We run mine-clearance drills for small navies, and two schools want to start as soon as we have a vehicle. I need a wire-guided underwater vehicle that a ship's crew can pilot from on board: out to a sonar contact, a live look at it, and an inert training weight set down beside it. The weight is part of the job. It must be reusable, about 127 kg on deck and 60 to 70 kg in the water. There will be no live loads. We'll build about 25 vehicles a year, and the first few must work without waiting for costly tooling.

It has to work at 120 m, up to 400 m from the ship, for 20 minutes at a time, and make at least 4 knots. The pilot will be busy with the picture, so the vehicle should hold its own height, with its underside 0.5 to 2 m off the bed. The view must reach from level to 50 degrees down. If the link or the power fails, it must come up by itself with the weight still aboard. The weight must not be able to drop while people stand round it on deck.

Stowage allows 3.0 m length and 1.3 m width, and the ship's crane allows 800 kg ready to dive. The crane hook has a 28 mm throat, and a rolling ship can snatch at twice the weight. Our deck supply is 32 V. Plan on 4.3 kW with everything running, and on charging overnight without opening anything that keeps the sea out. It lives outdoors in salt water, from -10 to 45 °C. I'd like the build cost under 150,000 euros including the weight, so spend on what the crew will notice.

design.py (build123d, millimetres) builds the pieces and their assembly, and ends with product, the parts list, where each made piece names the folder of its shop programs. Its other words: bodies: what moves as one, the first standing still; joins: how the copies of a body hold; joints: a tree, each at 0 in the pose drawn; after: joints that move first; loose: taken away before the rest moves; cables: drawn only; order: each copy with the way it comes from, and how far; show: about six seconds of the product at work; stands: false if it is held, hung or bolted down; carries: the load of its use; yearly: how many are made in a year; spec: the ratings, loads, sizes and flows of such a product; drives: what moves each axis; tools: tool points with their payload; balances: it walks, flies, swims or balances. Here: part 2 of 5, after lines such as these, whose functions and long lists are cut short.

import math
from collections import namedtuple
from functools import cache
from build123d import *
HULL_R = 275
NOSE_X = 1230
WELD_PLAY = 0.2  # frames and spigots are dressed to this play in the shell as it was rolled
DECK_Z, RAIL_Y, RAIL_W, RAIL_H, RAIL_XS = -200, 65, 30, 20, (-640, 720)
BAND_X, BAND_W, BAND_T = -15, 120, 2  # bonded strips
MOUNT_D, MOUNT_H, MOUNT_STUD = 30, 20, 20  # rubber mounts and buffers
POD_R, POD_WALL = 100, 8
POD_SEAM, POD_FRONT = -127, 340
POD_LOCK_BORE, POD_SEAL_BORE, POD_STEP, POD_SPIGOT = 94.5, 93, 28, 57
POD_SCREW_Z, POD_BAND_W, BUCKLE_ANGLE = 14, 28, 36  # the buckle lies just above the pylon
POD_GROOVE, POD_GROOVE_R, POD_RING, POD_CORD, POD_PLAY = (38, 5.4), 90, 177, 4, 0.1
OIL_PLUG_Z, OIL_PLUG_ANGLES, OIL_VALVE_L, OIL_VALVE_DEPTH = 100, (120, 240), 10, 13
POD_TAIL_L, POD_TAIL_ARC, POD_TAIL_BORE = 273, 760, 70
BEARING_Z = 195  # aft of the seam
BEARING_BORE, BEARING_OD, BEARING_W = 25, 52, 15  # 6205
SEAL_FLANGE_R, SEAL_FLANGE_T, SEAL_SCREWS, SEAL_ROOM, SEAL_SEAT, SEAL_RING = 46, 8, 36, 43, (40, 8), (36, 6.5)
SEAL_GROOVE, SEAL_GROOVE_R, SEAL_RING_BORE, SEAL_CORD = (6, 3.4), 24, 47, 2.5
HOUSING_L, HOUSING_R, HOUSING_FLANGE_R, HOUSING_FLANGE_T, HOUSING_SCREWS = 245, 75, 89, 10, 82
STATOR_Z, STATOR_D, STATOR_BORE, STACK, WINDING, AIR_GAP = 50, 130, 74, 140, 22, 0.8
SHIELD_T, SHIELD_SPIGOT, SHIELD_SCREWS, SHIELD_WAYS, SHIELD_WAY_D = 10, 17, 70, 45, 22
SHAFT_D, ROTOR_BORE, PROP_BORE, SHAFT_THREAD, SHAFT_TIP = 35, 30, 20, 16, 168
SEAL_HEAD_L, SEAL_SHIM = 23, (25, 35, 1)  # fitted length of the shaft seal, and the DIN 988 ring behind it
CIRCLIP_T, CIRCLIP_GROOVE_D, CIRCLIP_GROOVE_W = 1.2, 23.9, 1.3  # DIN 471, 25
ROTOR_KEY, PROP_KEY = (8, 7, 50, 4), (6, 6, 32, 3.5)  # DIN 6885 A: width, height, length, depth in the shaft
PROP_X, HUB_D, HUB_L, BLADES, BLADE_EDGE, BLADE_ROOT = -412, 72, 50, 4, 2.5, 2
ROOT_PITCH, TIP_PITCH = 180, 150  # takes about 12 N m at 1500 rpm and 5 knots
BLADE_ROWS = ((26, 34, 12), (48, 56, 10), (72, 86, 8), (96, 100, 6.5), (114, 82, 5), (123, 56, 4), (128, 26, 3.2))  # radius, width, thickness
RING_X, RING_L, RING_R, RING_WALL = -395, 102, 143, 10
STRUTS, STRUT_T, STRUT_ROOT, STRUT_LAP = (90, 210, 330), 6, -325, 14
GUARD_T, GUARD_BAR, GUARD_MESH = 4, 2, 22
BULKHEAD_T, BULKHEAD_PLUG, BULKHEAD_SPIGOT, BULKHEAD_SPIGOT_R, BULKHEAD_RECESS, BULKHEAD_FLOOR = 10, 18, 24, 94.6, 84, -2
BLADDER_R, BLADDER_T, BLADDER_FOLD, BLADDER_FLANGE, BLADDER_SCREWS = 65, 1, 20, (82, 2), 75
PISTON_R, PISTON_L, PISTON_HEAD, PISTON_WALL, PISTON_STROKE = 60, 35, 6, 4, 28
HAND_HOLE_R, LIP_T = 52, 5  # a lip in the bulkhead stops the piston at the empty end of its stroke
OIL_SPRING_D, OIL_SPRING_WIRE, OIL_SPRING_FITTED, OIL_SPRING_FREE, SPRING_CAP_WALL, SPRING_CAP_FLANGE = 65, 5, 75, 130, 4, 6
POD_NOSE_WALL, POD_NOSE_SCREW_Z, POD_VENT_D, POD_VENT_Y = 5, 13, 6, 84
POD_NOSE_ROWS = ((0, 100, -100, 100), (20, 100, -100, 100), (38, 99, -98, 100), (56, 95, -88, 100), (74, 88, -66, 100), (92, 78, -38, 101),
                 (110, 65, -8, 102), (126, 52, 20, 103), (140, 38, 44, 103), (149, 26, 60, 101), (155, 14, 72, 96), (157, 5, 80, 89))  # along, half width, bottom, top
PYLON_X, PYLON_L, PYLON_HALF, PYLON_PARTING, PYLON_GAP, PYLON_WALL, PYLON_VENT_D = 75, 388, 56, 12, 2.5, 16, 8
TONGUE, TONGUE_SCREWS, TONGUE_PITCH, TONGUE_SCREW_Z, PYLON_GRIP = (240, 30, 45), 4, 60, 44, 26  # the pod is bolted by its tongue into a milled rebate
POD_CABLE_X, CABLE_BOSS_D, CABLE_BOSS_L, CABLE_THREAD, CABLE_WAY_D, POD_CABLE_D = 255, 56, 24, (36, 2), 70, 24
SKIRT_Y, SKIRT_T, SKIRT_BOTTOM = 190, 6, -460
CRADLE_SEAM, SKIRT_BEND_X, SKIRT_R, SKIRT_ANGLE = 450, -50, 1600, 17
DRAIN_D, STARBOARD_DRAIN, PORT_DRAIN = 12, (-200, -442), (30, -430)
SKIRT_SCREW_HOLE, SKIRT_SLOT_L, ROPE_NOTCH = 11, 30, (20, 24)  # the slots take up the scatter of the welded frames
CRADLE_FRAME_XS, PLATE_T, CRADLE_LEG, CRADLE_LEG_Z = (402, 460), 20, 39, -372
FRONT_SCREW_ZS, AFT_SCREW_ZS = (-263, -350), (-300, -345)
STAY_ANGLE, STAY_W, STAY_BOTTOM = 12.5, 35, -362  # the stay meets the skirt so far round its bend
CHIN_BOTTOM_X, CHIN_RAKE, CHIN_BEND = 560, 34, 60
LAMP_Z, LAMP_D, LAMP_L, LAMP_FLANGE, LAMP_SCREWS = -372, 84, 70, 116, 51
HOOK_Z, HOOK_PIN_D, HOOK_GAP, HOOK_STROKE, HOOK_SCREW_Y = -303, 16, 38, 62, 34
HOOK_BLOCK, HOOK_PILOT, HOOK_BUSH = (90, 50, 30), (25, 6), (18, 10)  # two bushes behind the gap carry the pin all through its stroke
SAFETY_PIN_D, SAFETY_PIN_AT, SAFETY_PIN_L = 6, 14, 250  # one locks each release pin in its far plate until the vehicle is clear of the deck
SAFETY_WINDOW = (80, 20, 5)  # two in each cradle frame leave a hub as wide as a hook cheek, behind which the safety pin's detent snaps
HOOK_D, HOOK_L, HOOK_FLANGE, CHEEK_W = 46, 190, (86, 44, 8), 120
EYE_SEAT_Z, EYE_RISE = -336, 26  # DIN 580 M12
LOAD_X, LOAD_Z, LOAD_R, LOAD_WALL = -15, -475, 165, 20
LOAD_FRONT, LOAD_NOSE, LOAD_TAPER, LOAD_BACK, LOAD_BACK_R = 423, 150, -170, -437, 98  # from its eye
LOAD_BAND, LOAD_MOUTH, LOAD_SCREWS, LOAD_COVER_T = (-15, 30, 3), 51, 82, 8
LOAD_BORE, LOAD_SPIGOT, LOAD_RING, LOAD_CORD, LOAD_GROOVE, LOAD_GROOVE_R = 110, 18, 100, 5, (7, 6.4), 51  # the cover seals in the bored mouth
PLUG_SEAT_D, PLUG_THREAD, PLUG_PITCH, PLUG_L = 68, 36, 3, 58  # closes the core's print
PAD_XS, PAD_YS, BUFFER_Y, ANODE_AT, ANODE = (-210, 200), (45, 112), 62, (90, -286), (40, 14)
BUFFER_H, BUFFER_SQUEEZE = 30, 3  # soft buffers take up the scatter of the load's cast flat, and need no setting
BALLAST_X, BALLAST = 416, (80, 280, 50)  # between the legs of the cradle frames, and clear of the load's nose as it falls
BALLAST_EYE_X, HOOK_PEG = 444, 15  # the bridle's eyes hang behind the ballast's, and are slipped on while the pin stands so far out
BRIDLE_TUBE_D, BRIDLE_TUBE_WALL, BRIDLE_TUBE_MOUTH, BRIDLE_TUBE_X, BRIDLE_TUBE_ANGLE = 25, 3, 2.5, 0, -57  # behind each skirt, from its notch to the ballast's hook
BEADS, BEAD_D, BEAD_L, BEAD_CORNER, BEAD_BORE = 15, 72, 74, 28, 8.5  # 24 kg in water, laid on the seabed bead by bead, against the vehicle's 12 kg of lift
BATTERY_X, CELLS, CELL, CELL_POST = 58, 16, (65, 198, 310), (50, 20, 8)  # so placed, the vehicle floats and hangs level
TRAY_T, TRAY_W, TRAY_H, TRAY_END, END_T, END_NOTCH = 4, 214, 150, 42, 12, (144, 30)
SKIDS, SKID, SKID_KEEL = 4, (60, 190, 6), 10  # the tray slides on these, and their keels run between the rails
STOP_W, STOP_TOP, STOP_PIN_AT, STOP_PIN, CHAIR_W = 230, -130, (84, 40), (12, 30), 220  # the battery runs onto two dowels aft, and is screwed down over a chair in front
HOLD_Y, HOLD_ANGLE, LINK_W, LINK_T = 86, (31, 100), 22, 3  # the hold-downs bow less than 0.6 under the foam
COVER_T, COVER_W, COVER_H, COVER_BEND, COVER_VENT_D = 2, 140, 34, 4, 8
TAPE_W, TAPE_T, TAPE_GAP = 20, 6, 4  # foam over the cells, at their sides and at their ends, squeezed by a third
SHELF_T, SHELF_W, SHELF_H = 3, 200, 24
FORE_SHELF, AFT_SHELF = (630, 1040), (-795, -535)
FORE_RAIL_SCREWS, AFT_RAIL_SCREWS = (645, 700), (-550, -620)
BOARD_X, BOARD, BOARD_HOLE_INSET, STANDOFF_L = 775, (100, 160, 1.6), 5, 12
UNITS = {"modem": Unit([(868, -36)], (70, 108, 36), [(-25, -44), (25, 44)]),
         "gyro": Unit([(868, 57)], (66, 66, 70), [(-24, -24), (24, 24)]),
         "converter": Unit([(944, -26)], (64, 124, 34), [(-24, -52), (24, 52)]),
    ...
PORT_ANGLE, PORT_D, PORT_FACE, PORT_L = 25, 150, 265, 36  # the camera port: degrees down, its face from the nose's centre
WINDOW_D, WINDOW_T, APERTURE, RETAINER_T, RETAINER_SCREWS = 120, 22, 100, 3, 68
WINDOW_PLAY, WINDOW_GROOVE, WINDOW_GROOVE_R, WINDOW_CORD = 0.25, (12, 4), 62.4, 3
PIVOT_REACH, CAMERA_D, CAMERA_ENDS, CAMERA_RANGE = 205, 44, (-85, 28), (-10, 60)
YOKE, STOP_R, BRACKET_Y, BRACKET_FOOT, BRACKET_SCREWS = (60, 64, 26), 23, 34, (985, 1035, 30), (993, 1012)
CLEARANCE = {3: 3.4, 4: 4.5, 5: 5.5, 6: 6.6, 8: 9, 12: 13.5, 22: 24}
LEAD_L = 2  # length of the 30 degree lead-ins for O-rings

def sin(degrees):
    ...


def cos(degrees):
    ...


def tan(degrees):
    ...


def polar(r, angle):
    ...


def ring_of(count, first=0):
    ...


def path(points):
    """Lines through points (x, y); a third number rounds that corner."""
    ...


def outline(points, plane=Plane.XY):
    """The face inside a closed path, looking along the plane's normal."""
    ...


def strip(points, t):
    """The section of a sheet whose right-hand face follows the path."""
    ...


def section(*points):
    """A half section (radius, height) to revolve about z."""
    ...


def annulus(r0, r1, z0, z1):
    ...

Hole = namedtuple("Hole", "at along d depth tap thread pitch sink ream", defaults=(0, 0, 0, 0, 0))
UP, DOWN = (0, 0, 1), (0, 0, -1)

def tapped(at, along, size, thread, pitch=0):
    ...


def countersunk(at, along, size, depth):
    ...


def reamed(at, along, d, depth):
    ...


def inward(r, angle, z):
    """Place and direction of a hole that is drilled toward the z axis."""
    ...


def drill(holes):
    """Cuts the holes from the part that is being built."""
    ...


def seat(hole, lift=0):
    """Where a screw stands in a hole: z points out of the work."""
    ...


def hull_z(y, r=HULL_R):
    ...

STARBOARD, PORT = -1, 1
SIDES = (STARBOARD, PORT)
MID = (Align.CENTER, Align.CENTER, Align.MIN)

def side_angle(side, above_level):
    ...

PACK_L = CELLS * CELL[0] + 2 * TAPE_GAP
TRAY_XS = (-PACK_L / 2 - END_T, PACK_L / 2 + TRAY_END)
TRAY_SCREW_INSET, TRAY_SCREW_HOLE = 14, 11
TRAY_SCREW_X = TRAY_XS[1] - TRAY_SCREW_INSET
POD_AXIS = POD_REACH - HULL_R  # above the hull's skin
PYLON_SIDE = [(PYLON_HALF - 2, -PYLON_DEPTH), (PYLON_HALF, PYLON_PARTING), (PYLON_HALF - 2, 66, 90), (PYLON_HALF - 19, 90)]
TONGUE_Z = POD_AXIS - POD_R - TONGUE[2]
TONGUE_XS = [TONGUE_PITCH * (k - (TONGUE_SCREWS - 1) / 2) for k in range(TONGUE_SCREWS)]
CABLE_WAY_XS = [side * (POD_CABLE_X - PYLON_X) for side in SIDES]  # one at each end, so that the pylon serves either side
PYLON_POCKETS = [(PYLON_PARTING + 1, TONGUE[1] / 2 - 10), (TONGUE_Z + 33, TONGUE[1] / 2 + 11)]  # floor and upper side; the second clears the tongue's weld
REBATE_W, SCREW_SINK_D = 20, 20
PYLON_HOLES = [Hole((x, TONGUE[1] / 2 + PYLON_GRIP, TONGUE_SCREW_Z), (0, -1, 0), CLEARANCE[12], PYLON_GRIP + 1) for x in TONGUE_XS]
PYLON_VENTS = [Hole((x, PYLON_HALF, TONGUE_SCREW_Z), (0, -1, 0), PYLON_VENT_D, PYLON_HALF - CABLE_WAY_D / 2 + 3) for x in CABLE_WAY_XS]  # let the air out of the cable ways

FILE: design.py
@cache
def pylon_casting():  # its y points up; it floods, and drains by the gap round the pod
    with BuildPart() as pylon:
        flank = [(0, PYLON_SIDE[0][1]), *PYLON_SIDE, (0, PYLON_SIDE[-1][1])]
        across = [*PYLON_SIDE, *[(-p[0], *p[1:]) for p in PYLON_SIDE[::-1]]]
        extrude(outline(across, Plane.YZ), PYLON_L / 2, both=True)
        for way in SIDES:
            revolve(outline(flank, Plane.YZ.offset(way * PYLON_L / 2)), Axis((way * PYLON_L / 2, 0, 0), (0, 0, -way)), 180)
        for z, r in ((-HULL_R, HULL_R), (POD_AXIS, POD_R + PYLON_GAP)):
            with Locations((0, 0, z)):
                Cylinder(r, NOSE_X, rotation=(0, 90, 0), mode=Mode.SUBTRACT)
        for k, (floor, side) in enumerate(PYLON_POCKETS):
            with BuildPart(mode=Mode.SUBTRACT) as pocket:
                with BuildSketch(Plane.XY.offset(floor)):
                    with Locations((0, side)):
                        RectangleRounded(TONGUE[0] + 26 + 6 * k, side + PYLON_HALF - PYLON_WALL - 3 - 12 * k, 12, align=(Align.CENTER, Align.MAX))
                extrude(amount=POD_R, taper=-2)
                fillet(pocket.edges().group_by(Axis.Z)[0], 6)
    return pylon.part


def make_pylon():
    with BuildPart() as pylon:
        add(pylon_casting())
        with Locations(*[(x, 0, 0) for x in CABLE_WAY_XS]):
            Cylinder(CABLE_WAY_D / 2, 2 * POD_AXIS, mode=Mode.SUBTRACT)
        with BuildSketch(Plane.XY.offset(TONGUE_Z)):
            with Locations((0, (TONGUE[1] - REBATE_W) / 2)):
                SlotCenterToCenter(TONGUE[0] + 4, REBATE_W)
        extrude(amount=POD_R, mode=Mode.SUBTRACT)
        with Locations(*[seat(hole) for hole in PYLON_HOLES]):
            Cylinder(SCREW_SINK_D / 2, PYLON_HALF, align=MID, mode=Mode.SUBTRACT)
        drill(PYLON_HOLES + PYLON_VENTS)
    return pylon.part


TONGUE_HOLES = [tapped((x, TONGUE[1] / 2, TONGUE_SCREW_Z - TONGUE_Z), (0, -1, 0), 12, TONGUE[1] + 4) for x in TONGUE_XS]


def make_pod_tongue():
    with BuildPart() as tongue:
        Box(*TONGUE, align=MID)
        drill(TONGUE_HOLES)
    return tongue.part


TUBE_L = POD_FRONT - POD_SEAM
TUBE_INSIDE = [(POD_LOCK_BORE + 1, 0), (POD_LOCK_BORE, 1), (POD_LOCK_BORE, POD_STEP), (POD_SEAL_BORE, POD_STEP + 3), (POD_SEAL_BORE, POD_SPIGOT + 2),
               (POD_R - POD_WALL, POD_SPIGOT + 5), (POD_R - POD_WALL, TUBE_L)]
POD_SCREW_HOLES = [countersunk(*inward(POD_R, a, POD_SCREW_Z), 6, POD_WALL) for a in ring_of(6, 30)]
TUBE_CABLE_HOLE = Hole(*inward(POD_R, 0, POD_CABLE_X - POD_SEAM), CABLE_BOSS_D, POD_WALL + 7)


def make_pod_tube():
    with BuildPart() as tube:
        revolve(section(*TUBE_INSIDE, (POD_R, TUBE_L), (POD_R, 0)), Axis.Z)
        drill([*POD_SCREW_HOLES, TUBE_CABLE_HOLE])
    return tube.part


def pod_radius(z):
    """Of the pod's tail, z aft of its seam."""
    return POD_R - POD_TAIL_ARC + math.sqrt(POD_TAIL_ARC ** 2 - z * z)


POD_TAIL_TANGENT = POD_TAIL_ARC * math.tan(math.asin(POD_TAIL_L / POD_TAIL_ARC) / 2)
POD_SEAL_R, POD_LOCK_R = POD_SEAL_BORE - POD_PLAY, POD_LOCK_BORE - POD_PLAY
POD_TAIL_SPIGOT = [(POD_SEAL_R - 1, -POD_SPIGOT), (POD_SEAL_R, 3 - POD_SPIGOT), (POD_SEAL_R, 2 - POD_STEP), (POD_LOCK_R, 4 - POD_STEP), (POD_LOCK_R, 0), (POD_R, 0)]
POD_TAIL_SKIN = [(POD_R, 0), (POD_R, POD_TAIL_TANGENT, POD_TAIL_ARC), (pod_radius(POD_TAIL_L), POD_TAIL_L)]
POD_TAIL_ROOM = [(POD_TAIL_BORE + 1, -POD_SPIGOT), (POD_TAIL_BORE, 1 - POD_SPIGOT), (POD_TAIL_BORE, 8 - POD_SPIGOT), (POD_TAIL_BORE - 1, 10 - POD_SPIGOT), (POD_TAIL_BORE - 1, 110), (28, 175)]
POD_TAIL_SEAT = [(22.5, 175), (22.5, BEARING_Z), (BEARING_OD / 2, BEARING_Z), (BEARING_OD / 2, POD_TAIL_L - 3), (BEARING_OD / 2 + 1, POD_TAIL_L)]
OIL_HOLES = [tapped(*inward(pod_radius(OIL_PLUG_Z), a, OIL_PLUG_Z), 10, 28, 1) for a in OIL_PLUG_ANGLES]
POD_TAIL_HOLES = [*OIL_HOLES, *(tapped(*inward(POD_LOCK_R, a, -POD_SCREW_Z), 6, 16) for a in ring_of(6, 30)),
                  *(tapped((*polar(HOUSING_SCREWS, a), -POD_SPIGOT), UP, 6, 13) for a in ring_of(6)),
                  *(tapped((*polar(SEAL_SCREWS, a), POD_TAIL_L), DOWN, 5, 11) for a in ring_of(4, 45))]


def make_pod_tail():
    with BuildPart() as tail:
        revolve(section(*POD_TAIL_SPIGOT, *POD_TAIL_SKIN[1:], *POD_TAIL_SEAT[::-1], *POD_TAIL_ROOM[::-1]), Axis.Z)
        revolve(annulus(POD_GROOVE_R, POD_R, -sum(POD_GROOVE), -POD_GROOVE[0]), Axis.Z, mode=Mode.SUBTRACT)
        drill(POD_TAIL_HOLES)
    return tail.part


SEAL_SPIGOT = POD_TAIL_L - BEARING_Z - 2 * BEARING_W - 0.2  # leaves the bearings 0.2 of end play
SEAL_SHIM_Z = 2 * BEARING_W + CIRCLIP_T  # along the shaft: the circlip backs the seal's spring
SEAL_FACE_Z = BEARING_Z - POD_TAIL_L + SEAL_SHIM_Z + SEAL_SHIM[2] + SEAL_HEAD_L  # where the carbon runs on the seat
SEAL_OUTSIDE = [(BEARING_OD / 2 - 1.03, -SEAL_SPIGOT), (BEARING_OD / 2 - 0.03, 2 - SEAL_SPIGOT), (BEARING_OD / 2 - 0.03, 0), (SEAL_FLANGE_R + 2, 0), (SEAL_FLANGE_R - 1, SEAL_FLANGE_T)]
SEAL_INSIDE = [(SEAL_ROOM / 2 + 0.5, -SEAL_SPIGOT), (SEAL_ROOM / 2, 0.5 - SEAL_SPIGOT), (SEAL_ROOM / 2, SEAL_FACE_Z - 3), (SEAL_SEAT[0] / 2, SEAL_FACE_Z),
               (SEAL_SEAT[0] / 2, SEAL_FACE_Z + SEAL_SEAT[1]), (14, SEAL_FACE_Z + SEAL_SEAT[1]), (14, SEAL_FLANGE_T)]
SEAL_HOLES = [countersunk((*polar(SEAL_SCREWS, a), SEAL_FLANGE_T), DOWN, 5, SEAL_FLANGE_T + 1) for a in ring_of(4, 45)]


def make_seal_housing():
    with BuildPart() as housing:
        revolve(section(*SEAL_OUTSIDE, *SEAL_INSIDE[::-1]), Axis.Z)
        revolve(annulus(SEAL_GROOVE_R, BEARING_OD, -sum(SEAL_GROOVE), -SEAL_GROOVE[0]), Axis.Z, mode=Mode.SUBTRACT)
        drill(SEAL_HOLES)
    return housing.part


HOUSING_PILOT = [(POD_TAIL_BORE - 1.02, -6), (POD_TAIL_BORE - 0.02, -5), (POD_TAIL_BORE - 0.02, 0), (HOUSING_FLANGE_R, 0), (HOUSING_FLANGE_R, HOUSING_FLANGE_T)]
HOUSING_SKIN = [(HOUSING_FLANGE_R, HOUSING_FLANGE_T), (HOUSING_R, HOUSING_FLANGE_T), (HOUSING_R, HOUSING_L)]
HOUSING_BORE = STATOR_D / 2 + 0.025
HOUSING_INSIDE = [(HOUSING_BORE + 1, HOUSING_L), (HOUSING_BORE, HOUSING_L - 1), (HOUSING_BORE, STATOR_Z), (STATOR_D / 2 - 2.5, STATOR_Z), (STATOR_D / 2 - 2.5, -6)]
HOUSING_FLANGE_HOLES = [Hole((*polar(HOUSING_SCREWS, a), 0), UP, CLEARANCE[6], HOUSING_FLANGE_T + 1) for a in ring_of(6)]
HOUSING_HOLES = HOUSING_FLANGE_HOLES + [tapped((*polar(SHIELD_SCREWS, a), HOUSING_L), DOWN, 5, 12) for a in ring_of(6)]


def make_motor_housing():
    with BuildPart() as housing:
        revolve(section(*HOUSING_PILOT, *HOUSING_SKIN[1:], *HOUSING_INSIDE), Axis.Z)
        drill(HOUSING_HOLES)
    return housing.part


SHIELD_OUTSIDE = [(STATOR_D / 2 - 1, -SHIELD_SPIGOT), (STATOR_D / 2, 1 - SHIELD_SPIGOT), (STATOR_D / 2, 0), (HOUSING_R, 0), (HOUSING_R, SHIELD_T)]
SHIELD_INSIDE = [(BEARING_OD / 2 + 1, -SHIELD_SPIGOT), (BEARING_OD / 2, 1 - SHIELD_SPIGOT), (BEARING_OD / 2, 1), (22.5, 1), (22.5, SHIELD_T)]  # the bearing floats 1 mm
SHIELD_SCREW_HOLES = [Hole((*polar(SHIELD_SCREWS, a), SHIELD_T), DOWN, CLEARANCE[5] - 0.2, SHIELD_T + 1) for a in ring_of(6)]
TERMINAL_HOLES = [tapped((0, side * SHIELD_WAYS, SHIELD_T), DOWN, 4, 13) for side in SIDES]
SHIELD_HOLES = SHIELD_SCREW_HOLES + TERMINAL_HOLES + [Hole((*polar(SHIELD_WAYS, a), SHIELD_T), DOWN, SHIELD_WAY_D, SHIELD_T + SHIELD_SPIGOT + 1) for a in ring_of(6)]


def make_motor_shield():
    with BuildPart() as shield:
        revolve(section(*SHIELD_OUTSIDE, *SHIELD_INSIDE[::-1]), Axis.Z)
        drill(SHIELD_HOLES)
    return shield.part


BEARING_X, HOUSING_X = POD_SEAM - BEARING_Z, POD_SEAM + POD_SPIGOT
STATOR_X, SHIELD_X = HOUSING_X + STATOR_Z, HOUSING_X + HOUSING_L
ROTOR_SHOULDER, FRONT_SHOULDER, PROP_SHOULDER = BEARING_X - STATOR_X, BEARING_X - SHIELD_X + BEARING_W, BEARING_X - PROP_X  # along the shaft, aft of the main bearings' shoulder
JOURNAL, ROTOR_SEAT, PROP_SEAT = BEARING_BORE / 2 + 0.005, ROTOR_BORE / 2 - 0.015, PROP_BORE / 2 - 0.01  # the journals are ground to k5
SHAFT_FRONT = [(JOURNAL - 1, FRONT_SHOULDER - 17), (JOURNAL, FRONT_SHOULDER - 16), (JOURNAL, FRONT_SHOULDER), (ROTOR_SEAT - 0.5, FRONT_SHOULDER), (ROTOR_SEAT, FRONT_SHOULDER + 1),
               (ROTOR_SEAT, ROTOR_SHOULDER), (SHAFT_D / 2, ROTOR_SHOULDER)]
SHAFT_REAR = [(SHAFT_THREAD / 2 - 1.5, SHAFT_TIP), (SHAFT_THREAD / 2, SHAFT_TIP - 1.5), (SHAFT_THREAD / 2, PROP_SHOULDER + HUB_L - 2), (PROP_SEAT - 0.5, PROP_SHOULDER + HUB_L - 2),
              (PROP_SEAT, PROP_SHOULDER + HUB_L - 3), (PROP_SEAT, PROP_SHOULDER), (JOURNAL - 0.5, PROP_SHOULDER), (JOURNAL, PROP_SHOULDER - 1.5), (JOURNAL, 0), (16, 0), (SHAFT_D / 2, -1.5)]
THREAD_RELIEF = (PROP_SHOULDER + HUB_L - 2, 4, 6.6)  # from, width, radius
KEYWAYS = [(ROTOR_KEY, ROTOR_BORE / 2, ROTOR_SHOULDER - STACK / 2), (PROP_KEY, PROP_BORE / 2, PROP_SHOULDER + HUB_L / 2 - 1)]


def make_propeller_shaft():
    with BuildPart() as shaft:
        revolve(section((0, SHAFT_FRONT[0][1]), *SHAFT_FRONT, *SHAFT_REAR[::-1], (0, SHAFT_TIP)), Axis.Z)
        revolve(annulus(CIRCLIP_GROOVE_D / 2, SHAFT_D, 2 * BEARING_W, 2 * BEARING_W + CIRCLIP_GROOVE_W), Axis.Z, mode=Mode.SUBTRACT)
        revolve(annulus(THREAD_RELIEF[2], SHAFT_D, THREAD_RELIEF[0], sum(THREAD_RELIEF[:2])), Axis.Z, mode=Mode.SUBTRACT)
        for (width, _, length, depth), r, z in KEYWAYS:
            with BuildSketch(Plane.YZ.offset(r - depth)):
                with Locations((0, z)):
                    SlotOverall(length, width, rotation=90)
            extrude(amount=2 * depth, mode=Mode.SUBTRACT)
    return shaft.part


def blade_plane(r):
    """Across a blade at that radius: x along its chord's shadow, y along the shaft."""
    return Plane((r, 0, HUB_L / 2), x_dir=(0, 1, 0), z_dir=(1, 0, 0))


def blade_slope(r, hand):
    root, tip = BLADE_ROWS[0][0], BLADE_ROWS[-1][0]
    return hand * (ROOT_PITCH + (TIP_PITCH - ROOT_PITCH) * (r - root) / (tip - root)) / (2 * math.pi * r)


def blade(hand):
    wires = []
    for r, width, thick in BLADE_ROWS:
        half, rise, edge = width / 2, width / 2 * blade_slope(r, hand), BLADE_EDGE / 2
        corners = [(-half, -rise - edge), (half, rise - edge), (half, rise + edge), (-half, -rise + edge)]
        wires.append(blade_plane(r) * Wire([Edge.make_bezier(corners[0], (0, edge - thick), corners[1]), Edge.make_line(*corners[1:3]),
                                            Edge.make_bezier(corners[2], (0, thick - edge), corners[3]), Edge.make_line(corners[3], corners[0])]))
    return Solid.make_loft(wires)


@cache
def propeller_casting(hand):
    with BuildPart() as propeller:
        Cylinder(HUB_D / 2, HUB_L, rotation=(0, 0, 45), align=MID)
        with PolarLocations(0, BLADES):
            add(blade(hand))
        fillet([e for e in propeller.edges() if all(abs(math.hypot(*tuple(e @ t)[:2]) - HUB_D / 2) < 0.01 and 1 < (e @ t).Z < HUB_L - 1 for t in (0, 0.5, 1))], BLADE_ROOT)
    return propeller.part


PROP_HOLE = reamed((0, 0, HUB_L), DOWN, PROP_BORE, HUB_L + 3)
PROP_KEYWAY = PROP_BORE / 2 + 2.8


def propeller(hand):
    with BuildPart() as piece:
        add(propeller_casting(hand))
        drill([PROP_HOLE])
        Box(PROP_KEYWAY, PROP_KEY[0], HUB_L, align=(Align.MIN, Align.CENTER, Align.MIN), mode=Mode.SUBTRACT)
    return piece.part


def make_starboard_propeller():
    return propeller(1)


def make_port_propeller():
    return propeller(-1)


RING_OUTSIDE = [(RING_R - 1, 0), (RING_R, 1), (RING_R, RING_L - 1), (RING_R - 1, RING_L)]
RING_BORE, GUARD_SCREWS = RING_R - RING_WALL, RING_R - RING_WALL / 2
RING_HOLES = [tapped((*polar(GUARD_SCREWS, a), z), way, 4, 10) for z, way in ((0, UP), (RING_L, DOWN)) for a in ring_of(6)]


def make_propeller_ring():
    with BuildPart() as ring:
        revolve(section((RING_BORE, 0), *RING_OUTSIDE, (RING_BORE, RING_L)), Axis.Z)
        drill(RING_HOLES)
    return ring.part


def make_ring_strut():
    root, heel = POD_SEAM - STRUT_ROOT, POD_TAIL_L - 3
    with BuildPart() as strut:
        with BuildSketch():
            add(outline([(STRUT_ROOT - RING_X, 20), (STRUT_ROOT - RING_X, pod_radius(root) + 5), (7, RING_R), (0, RING_R), (0, RING_BORE), (-STRUT_LAP, RING_BORE),
                         (POD_SEAM - heel - RING_X, pod_radius(heel)), (POD_SEAM - heel - RING_X, 20)]))
            with Locations((POD_SEAM - RING_X, POD_R - POD_TAIL_ARC)):
                Circle(POD_TAIL_ARC, mode=Mode.SUBTRACT)
        extrude(amount=STRUT_T)
    return strut.part


def mesh_cell(r0, r1, a0, a1):
    """An opening of a guard between two radii and two angles, less half a bar all round."""
    r0, r1 = r0 + GUARD_BAR / 2, r1 - GUARD_BAR / 2
    inner, outer = ([polar(r, a0 + math.degrees(GUARD_BAR / 2 / r)), polar(r, (a0 + a1) / 2), polar(r, a1 - math.degrees(GUARD_BAR / 2 / r))] for r in (r0, r1))
    return Face(Wire([Edge.make_three_point_arc(*outer), Edge.make_line(outer[2], inner[2]), Edge.make_three_point_arc(*inner[::-1]), Edge.make_line(inner[0], outer[0])]))


def make_aft_guard():
    with BuildSketch() as net:
        with GridLocations(GUARD_MESH, GUARD_MESH, 12, 12):
            Rectangle(GUARD_MESH - GUARD_BAR, GUARD_MESH - GUARD_BAR)
        Circle(RING_BORE - 1, mode=Mode.INTERSECT)
        Circle(26, mode=Mode.SUBTRACT)
    with BuildPart() as guard:
        with BuildSketch():
            Circle(RING_R)
            Circle(22, mode=Mode.SUBTRACT)
            add([opening for opening in net.faces() if opening.area > 90], mode=Mode.SUBTRACT)
            with PolarLocations(GUARD_SCREWS, 6):
                Circle(CLEARANCE[4] / 2, mode=Mode.SUBTRACT)
        extrude(amount=GUARD_T)
    return guard.part


def make_front_guard():
    rows, span = ((59, 84, 3), (84, 109, 4), (109, 133, 5)), 51
    with BuildPart() as guard:
        with BuildSketch():
            add(mesh_cell(54, RING_R + GUARD_BAR / 2, -span - 4, span + 4))
            add([mesh_cell(r0, r1, -span + 2 * span * k / count, -span + 2 * span * (k + 1) / count) for r0, r1, count in rows for k in range(count)], mode=Mode.SUBTRACT)
            with PolarLocations(GUARD_SCREWS, 2, -30, 120):
                Circle(CLEARANCE[4] / 2, mode=Mode.SUBTRACT)
        extrude(amount=GUARD_T)
    return guard.part


BULKHEAD_FACE = BULKHEAD_T + BULKHEAD_SPIGOT
LIP_Z = BULKHEAD_FLOOR - PISTON_STROKE
BULKHEAD_END, COLLAR_R = LIP_Z - LIP_T, BLADDER_R + LIP_T
BULKHEAD_BACK = [(COLLAR_R - 1, BULKHEAD_END), (COLLAR_R, BULKHEAD_END + 1), (COLLAR_R, -BULKHEAD_PLUG),
                 (POD_R - POD_WALL - 1.2, -BULKHEAD_PLUG), (POD_R - POD_WALL - 0.2, 1 - BULKHEAD_PLUG), (POD_R - POD_WALL - 0.2, 0), (POD_R, 0)]
BULKHEAD_FRONT = [(BULKHEAD_SPIGOT_R - 1, BULKHEAD_FACE), (BULKHEAD_SPIGOT_R, BULKHEAD_FACE - 1), (BULKHEAD_SPIGOT_R, BULKHEAD_T), (POD_R, BULKHEAD_T)]
HAND_HOLE = [(HAND_HOLE_R + 1, BULKHEAD_END), (HAND_HOLE_R, BULKHEAD_END + 1), (HAND_HOLE_R, LIP_Z - 0.5)]
BULKHEAD_INSIDE = [(HAND_HOLE_R + 0.5, LIP_Z), (BLADDER_R, LIP_Z), (BLADDER_R, BULKHEAD_FLOOR), (BULKHEAD_RECESS, BULKHEAD_FLOOR), (BULKHEAD_RECESS, BULKHEAD_FACE)]
BLADDER_SPOTS = [polar(BLADDER_SCREWS, a) for a in ring_of(8)]
BLADDER_HOLES = [tapped((*at, BULKHEAD_FLOOR), DOWN, 4, 11) for at in BLADDER_SPOTS]
POD_NOSE_HOLES = [tapped(*inward(BULKHEAD_SPIGOT_R, a, BULKHEAD_T + POD_NOSE_SCREW_Z), 5, 13) for a in ring_of(4, 45)]


def make_pod_bulkhead():  # its opening is the hand hole to the cable gland and the terminals
    with BuildPart() as bulkhead:
        revolve(section(*BULKHEAD_BACK, *BULKHEAD_FRONT[::-1], *BULKHEAD_INSIDE[::-1], *HAND_HOLE[::-1]), Axis.Z)
        drill(BLADDER_HOLES + POD_NOSE_HOLES)
    return bulkhead.part


SPRING_SEAT_R = OIL_SPRING_D / 2 + 0.5
PISTON_OUTSIDE = [(0, 0), (PISTON_R, 0, 4), (PISTON_R, PISTON_L)]
PISTON_INSIDE = [(PISTON_R - PISTON_WALL, PISTON_L), (PISTON_R - PISTON_WALL, PISTON_HEAD + 5), (SPRING_SEAT_R, PISTON_HEAD + 5), (SPRING_SEAT_R, PISTON_HEAD), (0, PISTON_HEAD)]


def make_oil_piston():
    with BuildPart() as piston:
        revolve(section(*PISTON_OUTSIDE, *PISTON_INSIDE), Axis.Z)
    return piston.part


CAP_STEP, CAP_END = (BLADDER_T + z - BLADDER_FLANGE[1] for z in (PISTON_L + PISTON_STROKE + 1, PISTON_HEAD + OIL_SPRING_FITTED))  # above its flange's face
SPRING_CAP_INSIDE = [(BLADDER_R + 1, 0), (BLADDER_R, 1), (BLADDER_R, CAP_STEP), (SPRING_SEAT_R, CAP_STEP), (SPRING_SEAT_R, CAP_END), (10, CAP_END), (10, CAP_END + SPRING_CAP_WALL)]
SPRING_CAP_OUTSIDE = [(SPRING_SEAT_R + SPRING_CAP_WALL, CAP_END + SPRING_CAP_WALL), (SPRING_SEAT_R + SPRING_CAP_WALL, CAP_STEP + SPRING_CAP_WALL), (BLADDER_R + 1, CAP_STEP + SPRING_CAP_WALL),
                      (BLADDER_R + SPRING_CAP_WALL, CAP_STEP + 1), (BLADDER_R + SPRING_CAP_WALL, SPRING_CAP_FLANGE), (BLADDER_FLANGE[0], SPRING_CAP_FLANGE), (BLADDER_FLANGE[0], 0)]
SPRING_CAP_HOLES = [Hole((*at, 0), UP, CLEARANCE[4], SPRING_CAP_FLANGE + 1) for at in BLADDER_SPOTS]


def make_spring_cap():  # the diaphragm rolls in its bore; the sea comes in by the hole in its end, where a depth gauge reads the oil's level
    with BuildPart() as cap:
        revolve(section(*SPRING_CAP_INSIDE, *SPRING_CAP_OUTSIDE), Axis.Z)
        drill(SPRING_CAP_HOLES)
    return cap.part


def pod_nose_body(rows):
    wires = []
    for z, half, bottom, top in rows:
        points = [(half * sin(a), (top + bottom) / 2 - (top - bottom) / 2 * cos(a), z) for a in ring_of(24)]
        wires.append(Wire([Edge.make_spline(points, periodic=True, parameters=list(range(25)))]))
    return Solid.make_loft(wires)


def make_pod_nose():
    room = [(z - 7 * (z > 50), half - 7, bottom + 7, top - 6) for z, half, bottom, top in POD_NOSE_ROWS[1:-3]]
    with BuildPart() as nose:
        add(pod_nose_body(POD_NOSE_ROWS))
        add(pod_nose_body(room), mode=Mode.SUBTRACT)
        Cylinder(POD_R - POD_NOSE_WALL, BULKHEAD_SPIGOT + 2, align=MID, mode=Mode.SUBTRACT)
        drill([countersunk(*inward(POD_R, a, POD_NOSE_SCREW_Z), 5, POD_NOSE_WALL + 2) for a in ring_of(4, 45)])
        drill([Hole(*inward(POD_R + 2, 270, 48), 8, 25)])  # floods the room before the bladder
        drill([Hole((0, POD_VENT_Y, POD_NOSE_ROWS[-1][0]), DOWN, POD_VENT_D, 30)])  # lets its air out
    return nose.part


# ================================================================ cradle
SKIRT_TANGENT = SKIRT_R * tan(SKIRT_ANGLE / 2)


def on_skirt(angle, inset=0):
    """A point in plan on the port skirt, so far round its bend and inset from its outer face."""
    return SKIRT_BEND_X - (SKIRT_R - inset) * sin(angle), SKIRT_Y - SKIRT_R + (SKIRT_R - inset) * cos(angle)


def skirt_top(angle):
    return -hull_z(on_skirt(angle, SKIRT_T)[1]) - 1


def skirt_holes(side):
    x, y = on_skirt(STAY_ANGLE)
    return [*(Hole((CRADLE_FRAME_XS[0] + PLATE_T / 2, side * SKIRT_Y, z), (0, -side, 0), SKIRT_SCREW_HOLE, SKIRT_T + 1) for z in FRONT_SCREW_ZS),
            *(Hole((x, side * y, z), (sin(STAY_ANGLE), -side * cos(STAY_ANGLE), 0), SKIRT_SCREW_HOLE, SKIRT_T + 1) for z in AFT_SCREW_ZS)]


CHEEK_XS = (LOAD_X - HOOK_GAP / 2 - PLATE_T, LOAD_X + HOOK_GAP / 2)
SAFETY_HOLE = Hole((CHEEK_XS[1] + SAFETY_PIN_AT, SKIRT_Y, HOOK_Z), (0, -1, 0), SAFETY_PIN_D + 2, SKIRT_T + 1)
BALLAST_SAFETY_HOLE = SAFETY_HOLE._replace(at=(CRADLE_FRAME_XS[1] + SAFETY_PIN_AT, SKIRT_Y, HOOK_Z))  # in the cradle's nose


def skirt_openings(side):
    """A drain, and to port the hole for the safety pin."""
    x, z = PORT_DRAIN if side == PORT else STARBOARD_DRAIN
    angle = math.degrees(math.asin(max(SKIRT_BEND_X - x, 0) / SKIRT_R))
    drain = Hole((x, side * on_skirt(angle)[1], z), (sin(angle), -side * cos(angle), 0), DRAIN_D, SKIRT_T + 1)
    return [drain, SAFETY_HOLE] if side == PORT else [drain]


def rope_notch():
    """In the skirt's top edge, for a leg of the bridle; its second axis is the height."""
    with BuildSketch() as notch:
        with Locations((BAND_X, skirt_top(0))):
            SlotOverall(2 * ROPE_NOTCH[1], ROPE_NOTCH[0], rotation=90)
    return notch.sketch


def skirt(side):
    plan = strip([(CRADLE_SEAM - 1, SKIRT_Y), (SKIRT_BEND_X - SKIRT_TANGENT, SKIRT_Y, SKIRT_R), on_skirt(SKIRT_ANGLE)], SKIRT_T)
    edge = [(on_skirt(a, SKIRT_T / 2)[0], skirt_top(a)) for a in range(SKIRT_ANGLE + 2)]
    with BuildPart() as plate:
        extrude(outline([(p[0], side * p[1], *p[2:]) for p in plan], Plane.XY.offset(SKIRT_BOTTOM)), -SKIRT_BOTTOM / 1.5)
        with BuildSketch(Plane.XZ):
            with BuildLine():
                Spline(*edge, tangents=[(-1, 0), (edge[-1][0] - edge[-2][0], edge[-1][1] - edge[-2][1])])
                Polyline(edge[-1], (edge[-1][0], 0), (CRADLE_SEAM, 0), (CRADLE_SEAM, edge[0][1]), edge[0])
            make_face()
        extrude(amount=HULL_R, both=True, mode=Mode.SUBTRACT)  # its top follows the hull
        extrude(Plane.XZ * rope_notch(), HULL_R, both=True, mode=Mode.SUBTRACT)
        for hole in skirt_holes(side):
            with BuildSketch(Plane(hole.at, x_dir=UP, z_dir=hole.along)):
                SlotOverall(SKIRT_SLOT_L, hole.d, rotation=90)
            extrude(amount=hole.depth, both=True, mode=Mode.SUBTRACT)
        drill(skirt_openings(side))
    return plate.part


def make_starboard_skirt():
    return skirt(STARBOARD)


def make_port_skirt():
    return skirt(PORT)


def stay_place(side):
    """In the middle of the stay's foot; its y points at the skirt."""
    x, y = on_skirt(STAY_ANGLE, SKIRT_T + STAY_W / 2 + 0.03)
    return Pos(x, side * y, STAY_BOTTOM) * Rot(0, 0, STAY_ANGLE if side == PORT else 180 - STAY_ANGLE)


def stay_top(side):
    """The plane, in the stay's own frame, that touches the hull above its middle."""
    y = stay_place(side).position.Y
    lean = y / hull_z(y)
    return Plane((0, 0, -hull_z(y) - STAY_BOTTOM), z_dir=(-lean * sin(STAY_ANGLE), -abs(lean) * cos(STAY_ANGLE), 1))

STAY_HOLES = [tapped((0, STAY_W / 2, z - STAY_BOTTOM), (0, -1, 0), 8, 18) for z in AFT_SCREW_ZS]


def stay(side):
    with BuildPart() as bar:
        Box(PLATE_T, STAY_W, -STAY_BOTTOM, align=MID)
        split(bisect_by=stay_top(side), keep=Keep.BOTTOM)
        drill(STAY_HOLES)
    return bar.part


def make_starboard_stay():
    return stay(STARBOARD)


def make_port_stay():
    return stay(PORT)


CRADLE_HALF = SKIRT_Y - SKIRT_T
HOOK_BORE = reamed((0, HOOK_Z, 0), UP, HOOK_BUSH[0], PLATE_T + 2)
SAFETY_BORE = Hole((CRADLE_HALF, HOOK_Z, SAFETY_PIN_AT), (-1, 0, 0), SAFETY_PIN_D + 0.2, CRADLE_HALF + CHEEK_W / 2 + 2, sink=11)  # drilled from the port edge, across the first window and into the second
CRADLE_HOLES = [HOOK_BORE, SAFETY_BORE, *(tapped((side * CRADLE_HALF, z, PLATE_T / 2), (-side, 0, 0), 8, 18) for side in SIDES for z in FRONT_SCREW_ZS)]
CHEEK_HOLES = [HOOK_BORE, *(Hole((side * CHEEK_W / 2, HOOK_Z, SAFETY_PIN_AT), (-side, 0, 0), SAFETY_PIN_D + 0.2, CHEEK_W / 2 - 4, sink=11) for side in SIDES)]


BRIDLE_TUBE_R, BRIDLE_TUBE_L = HULL_R + BRIDLE_TUBE_D / 2, CRADLE_FRAME_XS[0] + PLATE_T - BRIDLE_TUBE_X
BRIDLE_TUBE_ANGLES = {side: side_angle(side, BRIDLE_TUBE_ANGLE) for side in SIDES}


def make_bridle_tube():  # a draw tape pulls the leg's eye through it; the rope turns over its rounded mouths
    r, bore = BRIDLE_TUBE_D / 2, BRIDLE_TUBE_D / 2 - BRIDLE_TUBE_WALL
    with BuildPart() as tube:
        revolve(section((r, 0), (r, BRIDLE_TUBE_L), (bore, BRIDLE_TUBE_L, BRIDLE_TUBE_MOUTH), (bore, 0, BRIDLE_TUBE_MOUTH)), Axis.Z)
    return tube.part


def make_cradle_frame():
    leg = CRADLE_HALF - CRADLE_LEG
    half = [(leg, EYE_SEAT_Z + 1, 4), (leg, CRADLE_LEG_Z, 6), (CRADLE_HALF, CRADLE_LEG_Z, 3), (CRADLE_HALF, -hull_z(CRADLE_HALF) - 8), (CRADLE_HALF - 12, -hull_z(CRADLE_HALF) - 8)]
    with BuildPart() as frame:
        with BuildSketch():
            add(outline([(0, -HULL_R / 2), *[(-p[0], *p[1:]) for p in half[::-1]], *half]))
            Circle(HULL_R, mode=Mode.SUBTRACT)
            for angle in BRIDLE_TUBE_ANGLES.values():
                SlotCenterPoint(polar(HULL_R, angle), polar(BRIDLE_TUBE_R, angle), BRIDLE_TUBE_D + 2 * WELD_PLAY, mode=Mode.SUBTRACT)
            with Locations(*[(side * (CHEEK_W + SAFETY_WINDOW[0]) / 2, HOOK_Z) for side in SIDES]):
                RectangleRounded(*SAFETY_WINDOW, mode=Mode.SUBTRACT)
        extrude(amount=PLATE_T)
        drill(CRADLE_HOLES)
    return frame.part


def make_hook_cheek():
    with BuildPart() as cheek:
        with BuildSketch():
            add(outline([(-CHEEK_W / 2, 0), (-CHEEK_W / 2, EYE_SEAT_Z + 5, 20), (CHEEK_W / 2, EYE_SEAT_Z + 5, 20), (CHEEK_W / 2, 0)]))
            Circle(HULL_R, mode=Mode.SUBTRACT)
        extrude(amount=PLATE_T)
        drill(CHEEK_HOLES)
    return cheek.part


BLOCK_HOLES = [reamed((0, 0, 0), UP, *HOOK_PILOT), reamed((0, 0, 0), UP, HOOK_BUSH[0], HOOK_BLOCK[2] + 2), *(tapped((side * HOOK_SCREW_Y, 0, 0), UP, 6, 15) for side in SIDES)]


def make_hook_block():
    with BuildPart() as block:
        Box(*HOOK_BLOCK, align=MID)
        drill(BLOCK_HOLES)
    return block.part


PAD_Z = EYE_SEAT_Z + BUFFER_H - BUFFER_SQUEEZE
PAD_HOLES = [tapped((BUFFER_Y, PAD_Z, PLATE_T / 2), (0, 1, 0), 8, MOUNT_STUD + 2), tapped((*ANODE_AT, 0), UP, 6, PLATE_T + 2)]


def make_load_pad():
    with BuildPart() as pad:
        with BuildSketch():
            add(outline([(PAD_YS[0], 0), (PAD_YS[0], PAD_Z, 3), (PAD_YS[1], PAD_Z, 8), (PAD_YS[1], 0)]))
            Circle(HULL_R, mode=Mode.SUBTRACT)
        extrude(amount=PLATE_T)
        drill(PAD_HOLES)
    return pad.part


def chin_front(z):
    return CHIN_BOTTOM_X + (z - SKIRT_BOTTOM) * tan(CHIN_RAKE)


CHIN = Plane((CHIN_BOTTOM_X, 0, SKIRT_BOTTOM), x_dir=(0, 1, 0), z_dir=(sin(CHIN_RAKE), 0, cos(CHIN_RAKE)))  # on the raked face: z up along it, y inwards


def chin_inside():
    """The inner faces of the cradle nose: a raked channel, cut to the seam, the skirts' edges and the hull."""
    legs = [(-CRADLE_HALF, 2 * SKIRT_Y), (-CRADLE_HALF, SKIRT_T, CHIN_BEND), (CRADLE_HALF, SKIRT_T, CHIN_BEND), (CRADLE_HALF, 2 * SKIRT_Y)]
    room = Pos(CRADLE_SEAM + 1, 0, SKIRT_BOTTOM) * Solid.make_box(2 * SKIRT_Y, 2 * HULL_R, skirt_top(0) - SKIRT_BOTTOM, Plane((0, -HULL_R, 0)))
    room -= Solid.make_cylinder(HULL_R + 1.5, NOSE_X, Plane.YZ)
    return [(Face.extrude(CHIN.offset(-HULL_R) * edge, CHIN.z_dir * 3 * HULL_R) & room).face() for edge in path(legs)]


LAMP = Pos(chin_front(LAMP_Z), 0, LAMP_Z) * Rot(0, 90 + CHIN_RAKE, 0)  # on the raked face, z along the beam
LAMP_HOLES = [countersunk(tuple((LAMP * Pos(*polar(LAMP_SCREWS, a), 0)).position), (-cos(CHIN_RAKE), 0, sin(CHIN_RAKE)), 5, SKIRT_T + 1) for a in ring_of(4, 45)]
CHIN_HOLES = [Hole((CRADLE_FRAME_XS[1] + PLATE_T / 2, side * SKIRT_Y, z), (0, -side, 0), SKIRT_SCREW_HOLE, SKIRT_T + 1) for side in SIDES for z in FRONT_SCREW_ZS]


def make_cradle_nose():
    with BuildPart() as chin:
        add(Solid.thicken(Shell(chin_inside()), -SKIRT_T))
        with Locations(LAMP):
            Cylinder(LAMP_D / 2 + 0.5, 4 * SKIRT_T, mode=Mode.SUBTRACT)
        drill([*LAMP_HOLES, *CHIN_HOLES, BALLAST_SAFETY_HOLE])
    return chin.part


# ================================================================ inert drill weight, drop ballast and guide weight
LOAD_FLAT = EYE_SEAT_Z - LOAD_Z
LOAD_HOLES = [tapped((0, 0, LOAD_FLAT), DOWN, 12, 24), tapped((LOAD_FRONT, 0, 0), (-1, 0, 0), PLUG_THREAD, PLUG_L + 8, PLUG_PITCH)._replace(sink=PLUG_SEAT_D),
              Hole((LOAD_BACK, 0, 0), (1, 0, 0), LOAD_BORE, 32, sink=LOAD_BORE + 5), *(tapped((LOAD_BACK, *polar(LOAD_SCREWS, a)), (1, 0, 0), 8, 16) for a in ring_of(10))]
LOAD_CORE_D, LOAD_NOSE_WALL = PLUG_THREAD - 8, 36


def load_body(inset, back):
    """The weight's form along x, inset within its skin, from its nose to the station back."""
    r, nose = LOAD_R - inset, LOAD_FRONT - LOAD_NOSE
    run, drop = LOAD_TAPER - LOAD_BACK, LOAD_R - LOAD_BACK_R
    arc = (run ** 2 + drop ** 2) / (2 * drop) - inset
    end = (back, r - arc + math.sqrt(arc ** 2 - (LOAD_TAPER - back) ** 2))
    with BuildPart() as body:
        with BuildSketch():
            with BuildLine():
                EllipticalCenterArc((nose, 0), LOAD_NOSE - inset, r, start_angle=0, arc_size=90)
                Line((nose, r), (LOAD_TAPER, r))
                TangentArc((LOAD_TAPER, r), end, tangent=(-1, 0))
                Polyline(end, (back, 0), (LOAD_FRONT - inset, 0))
            make_face()
            if not inset:
                x, width, height = LOAD_BAND
                add(outline([(x - width / 2 - height, r), (x + width / 2 + height, r), (x + width / 2, r + height), (x - width / 2, r + height)]))
        revolve(axis=Axis.X)
        split(bisect_by=Plane.XY.offset(LOAD_FLAT - 1.4 * inset), keep=Keep.BOTTOM)  # flat under the hook
    return body.part


def load_core():
    with BuildPart() as core:
        add(load_body(LOAD_WALL, LOAD_BACK + 28))
        split(bisect_by=Plane.YZ.offset(LOAD_FRONT - LOAD_NOSE_WALL), keep=Keep.BOTTOM)
        fillet(core.faces().sort_by(Axis.X)[0].edges(), 8)
        with Locations((0, 0, LOAD_FLAT - 38)):
            Cone(14, 34, 20, align=MID, mode=Mode.SUBTRACT)  # boss under the eye, which keeps its hole blind
        root, end = LOAD_FRONT - LOAD_NOSE_WALL, LOAD_FRONT - PLUG_L
        revolve(outline([(end, 0), (end, 28, 4), (root, 36, 6), (root, 46), (LOAD_FRONT, 46), (LOAD_FRONT, 0)]), Axis.X, mode=Mode.SUBTRACT)  # boss for the plug's thread
        with Locations((LOAD_BACK - 6, 0, 0)):
            Cylinder(LOAD_MOUTH, 65, rotation=(0, 90, 0), align=MID)
        with Locations((LOAD_FRONT - PLUG_L - 1, 0, 0)):
            Cylinder(LOAD_CORE_D / 2, PLUG_L + 2, rotation=(0, 90, 0), align=MID)
    return core.part


def make_drill_weight():
    with BuildPart() as weight:
        add(load_body(0, LOAD_BACK))
        add(load_core(), mode=Mode.SUBTRACT)
        drill(LOAD_HOLES)
    return weight.part


LOAD_SPIGOT_R = LOAD_BORE / 2 - 0.1
LOAD_COVER_OUTSIDE = [(LOAD_SPIGOT_R - 1.5, -LOAD_SPIGOT), (LOAD_SPIGOT_R, 1.5 - LOAD_SPIGOT), (LOAD_SPIGOT_R, 0), (LOAD_BACK_R - 1, 0), (LOAD_BACK_R - 1, LOAD_COVER_T)]
LOAD_COVER_INSIDE = [(LOAD_GROOVE_R - 6, -LOAD_SPIGOT), (LOAD_GROOVE_R - 6, 0, 3), (0, 0)]
LOAD_COVER_HOLES = [Hole((*polar(LOAD_SCREWS, a), LOAD_COVER_T), DOWN, CLEARANCE[8], LOAD_COVER_T + 1) for a in ring_of(10)]


def make_weight_cover():
    with BuildPart() as cover:
        revolve(section(*LOAD_COVER_OUTSIDE, (0, LOAD_COVER_T), *LOAD_COVER_INSIDE[::-1]), Axis.Z)
        revolve(annulus(LOAD_GROOVE_R, LOAD_BORE, -sum(LOAD_GROOVE), -LOAD_GROOVE[0]), Axis.Z, mode=Mode.SUBTRACT)
        drill(LOAD_COVER_HOLES)
    return cover.part


PLUG_NECK = (PLUG_THREAD - PLUG_SEAT_D) / 2
PLUG_OUTSIDE = [(0, 0), (PLUG_SEAT_D / 2 - 10, 0), (PLUG_SEAT_D / 2 - 3, -3), (PLUG_THREAD / 2, PLUG_NECK), (PLUG_THREAD / 2, 2 - PLUG_L), (PLUG_THREAD / 2 - 2, -PLUG_L), (0, -PLUG_L)]
PLUG_RELIEF = (PLUG_THREAD / 2 - 2.2, PLUG_NECK - 6, PLUG_NECK)  # radius, from, to
PLUG_HOLES = [Hole((0, side * 15, 0), DOWN, 6, 6) for side in SIDES]  # for a pin spanner


def make_weight_plug():  # set in thread sealant
    with BuildPart() as plug:
        revolve(section(*PLUG_OUTSIDE), Axis.Z)
        r, z0, z1 = PLUG_RELIEF
        revolve(section((r, z0), (PLUG_THREAD / 2, z0), (PLUG_THREAD / 2, z1), (r, z1)), Axis.Z, mode=Mode.SUBTRACT)
        drill(PLUG_HOLES)
    return plug.part


EYE_THREAD = tapped((0, 0, 0), DOWN, 12, 24)


def make_drop_ballast():
    with BuildPart() as ballast:
        with Locations((BALLAST_X - BALLAST_EYE_X, 0, 0)):
            Box(*BALLAST, align=(Align.MIN, Align.CENTER, Align.MAX))
        drill([EYE_THREAD])
    return ballast.part


BEAD_MOUTH = 2
BEAD_OUTSIDE = [(BEAD_BORE / 2 + BEAD_MOUTH, 0), (BEAD_D / 2, 0, BEAD_CORNER), (BEAD_D / 2, BEAD_L, BEAD_CORNER), (BEAD_BORE / 2 + BEAD_MOUTH, BEAD_L)]


def make_guide_weight():
    with BuildPart() as bead:
        revolve(section(*BEAD_OUTSIDE, (BEAD_BORE / 2, BEAD_L - BEAD_MOUTH), (BEAD_BORE / 2, BEAD_MOUTH)), Axis.Z)
    return bead.part


# ================================================================ battery, shelves and board
def channel(x0, x1, width, height, t, holes):
    """A tray bent from sheet, its underside on z = 0; holes: (x, y, diameter) in its floor."""
    with BuildPart() as tray:
        extrude(outline(strip([(-width / 2, height), (-width / 2, 0, 2 * t), (width / 2, 0, 2 * t), (width / 2, height)], t), Plane.YZ.offset(x0)), x1 - x0)
        with BuildSketch():
            for x, y, d in holes:
                with Locations((x, y)):
                    Circle(d / 2)
        extrude(amount=t, mode=Mode.SUBTRACT)
    return tray.part


def rail_holes(xs, d=CLEARANCE[8]):
    return [(x, side * RAIL_Y, d) for x in xs for side in SIDES]


def unit_screws(*names):
    return [(x + u, y + v) for name in names for x, y in UNITS[name].places for u, v in UNITS[name].screws]


FORE_UNITS, AFT_UNITS = ("modem", "gyro", "converter", "relay"), ("backup", "branch", "contactor", "shunt", "charge")
BOARD_HOLES = [(u * (BOARD[0] / 2 - BOARD_HOLE_INSET), v * (BOARD[1] / 2 - BOARD_HOLE_INSET)) for u in SIDES for v in SIDES] + [(0, 0)]
BRACKET_SCREW_Y = BRACKET_Y + BRACKET_FOOT[2] - 10
BRACKET_SPOTS = [(x, side * BRACKET_SCREW_Y) for side in SIDES for x in BRACKET_SCREWS]
TRAY_FORM = (*TRAY_XS, TRAY_W, TRAY_H, TRAY_T, rail_holes([TRAY_SCREW_X], TRAY_SCREW_HOLE))
FORE_FORM = (*FORE_SHELF, SHELF_W, SHELF_H, SHELF_T, rail_holes(FORE_RAIL_SCREWS) + [(*p, CLEARANCE[4]) for p in unit_screws(*FORE_UNITS)]
             + [(BOARD_X + u, v, 4.2) for u, v in BOARD_HOLES] + [(*p, CLEARANCE[5]) for p in BRACKET_SPOTS])
AFT_FORM = (*AFT_SHELF, SHELF_W, SHELF_H, SHELF_T, rail_holes(AFT_RAIL_SCREWS) + [(*p, CLEARANCE[4]) for p in unit_screws(*AFT_UNITS)])


def make_battery_tray():
    return channel(*TRAY_FORM)


def make_fore_shelf():
    return channel(*FORE_FORM)


def make_aft_shelf():
    return channel(*AFT_FORM)


def make_tray_skid():
    length, width, t = SKID
    keel = RAIL_Y - RAIL_W / 2 - 0.5
    with BuildPart() as skid:
        Box(*SKID, align=MID)
        chamfer(skid.edges().group_by(Axis.Z)[0].filter_by(Axis.Y), t / 2)
        with BuildSketch():
            Rectangle(length - t, 2 * keel)
            chamfer(vertices(), 8)
        extrude(amount=-SKID_KEEL)
        with Locations(*[(length / 2 - TRAY_SCREW_INSET, side * RAIL_Y, 0) for side in SIDES]):
            Cylinder(TRAY_SCREW_HOLE / 2, 3 * t, mode=Mode.SUBTRACT)
    return skid.part


END_H = CELL[2] + COVER_T + TAPE_GAP
END_HOLES = [*(tapped((side * HOLD_Y, END_H, END_T / 2), (0, -1, 0), 6, 15) for side in SIDES),
             *(Hole((side * STOP_PIN_AT[0], STOP_PIN_AT[1], 0), UP, STOP_PIN[0] + 0.5, END_T + 1, sink=18) for side in SIDES)]


def make_battery_end():  # a sling goes through its window; the notch keeps it clear of the poles
    half = TRAY_W / 2 - TRAY_T - WELD_PLAY
    with BuildPart() as end:
        with BuildSketch():
            add(outline([(0, 0), (half, 0, TRAY_T + 1), (half, END_H, TRAY_T + 1), (-half, END_H, TRAY_T + 1), (-half, 0, TRAY_T + 1)]))
            with Locations((0, CELL[2] / 2 - 5)):
                RectangleRounded(130, 220, 30, mode=Mode.SUBTRACT)
            with Locations((0, END_H)):
                RectangleRounded(END_NOTCH[0], 2 * END_NOTCH[1], 10, mode=Mode.SUBTRACT)
        extrude(amount=END_T)
        drill(END_HOLES)
    return end.part


HOLD_L = PACK_L + 2 * END_T + 12
HOLD_HOLES = [Hole((side * (PACK_L + END_T) / 2, HOLD_Y - TRAY_W / 2, 0), UP, CLEARANCE[6], TRAY_T + 1) for side in SIDES]


def make_hold_down():  # an angle, about its outer corner, upside down
    with BuildPart() as angle:
        extrude(outline(strip([(-HOLD_ANGLE[0], 0), (0, 0, 2 * TRAY_T), (0, HOLD_ANGLE[1])], TRAY_T), Plane.YZ), HOLD_L / 2, both=True)
        drill(HOLD_HOLES)
    return angle.part


CELL_XS = [CELL[0] * (k - (CELLS - 1) / 2) for k in range(CELLS)]
COVER_L, COVER_EDGE = CELLS * CELL[0], HOLD_Y + TAPE_W / 2


def make_battery_cover():  # lies over posts and links, with its flanges under the hold-downs
    half = [(COVER_W / 2, COVER_H, COVER_BEND), (COVER_W / 2, 0, COVER_BEND + COVER_T), (COVER_EDGE, 0)]
    with BuildPart() as cover:
        extrude(outline(strip([*[(-p[0], *p[1:]) for p in half[::-1]], *half], COVER_T), Plane.YZ), COVER_L / 2, both=True)
        with Locations(*[(x, 0, COVER_H) for x in CELL_XS]):
            Cylinder(COVER_VENT_D / 2, 4 * COVER_T, mode=Mode.SUBTRACT)
    return cover.part


def make_cell_link():
    with BuildPart() as link:
        with BuildSketch():
            SlotCenterToCenter(CELL[0], LINK_W)
            with GridLocations(CELL[0], 0, 2, 1):
                Circle(CLEARANCE[8] / 2, mode=Mode.SUBTRACT)
        extrude(amount=LINK_T)
    return link.part


def make_controller_board():
    with BuildPart() as board:
        with BuildSketch():
            Rectangle(*BOARD[:2])
            with Locations(*BOARD_HOLES):
                Circle(1.6, mode=Mode.SUBTRACT)
        extrude(amount=BOARD[2])
    return board.part


# ================================================================ camera port and tilt
PORT_R, WINDOW_SEAT = PORT_D / 2 - 0.05, WINDOW_T + 0.3  # the sea presses the window onto its seat, clear of the retainer
WINDOW_BORE = WINDOW_D / 2 + WINDOW_PLAY
PORT_INSIDE = [(WINDOW_BORE + LEAD_L * tan(30), 0), (WINDOW_BORE, -LEAD_L), (WINDOW_BORE, -WINDOW_SEAT), (APERTURE / 2, -WINDOW_SEAT), (APERTURE / 2, -PORT_L)]
PORT_HOLES = [tapped((*polar(RETAINER_SCREWS, a), 0), DOWN, 4, 11) for a in ring_of(6)]


def make_port_seat():
    with BuildPart() as port:
        revolve(section(*PORT_INSIDE, (PORT_R - 1, -PORT_L), (PORT_R, 1 - PORT_L), (PORT_R, 0)), Axis.Z)
        revolve(annulus(APERTURE / 2, WINDOW_GROOVE_R, -sum(WINDOW_GROOVE), -WINDOW_GROOVE[0]), Axis.Z, mode=Mode.SUBTRACT)
        drill(PORT_HOLES)
    return port.part


WINDOW_OUTSIDE = [(0, -WINDOW_T), (WINDOW_D / 2 - 1, -WINDOW_T), (WINDOW_D / 2, 2 - WINDOW_T), (WINDOW_D / 2, 0), (0, 0)]


def make_camera_window():
    with BuildPart() as window:
        revolve(section(*WINDOW_OUTSIDE), Axis.Z)
    return window.part


RETAINER_HOLES = [Hole((*polar(RETAINER_SCREWS, a), RETAINER_T), DOWN, CLEARANCE[4], RETAINER_T + 1) for a in ring_of(6)]


def make_window_retainer():
    with BuildPart() as ring:
        with BuildSketch():
            Circle(PORT_D / 2 - 1)
            Circle(APERTURE / 2 + 5, mode=Mode.SUBTRACT)
            with PolarLocations(RETAINER_SCREWS, 6):
                Circle(CLEARANCE[4] / 2, mode=Mode.SUBTRACT)
        extrude(amount=RETAINER_T)
    return ring.part


NOSE_CENTRE = NOSE_X - HULL_R
PIVOT = (NOSE_CENTRE + PIVOT_REACH * cos(PORT_ANGLE), -PIVOT_REACH * sin(PORT_ANGLE))
YOKE_GRUB_Y = YOKE[1] / 2 - 5
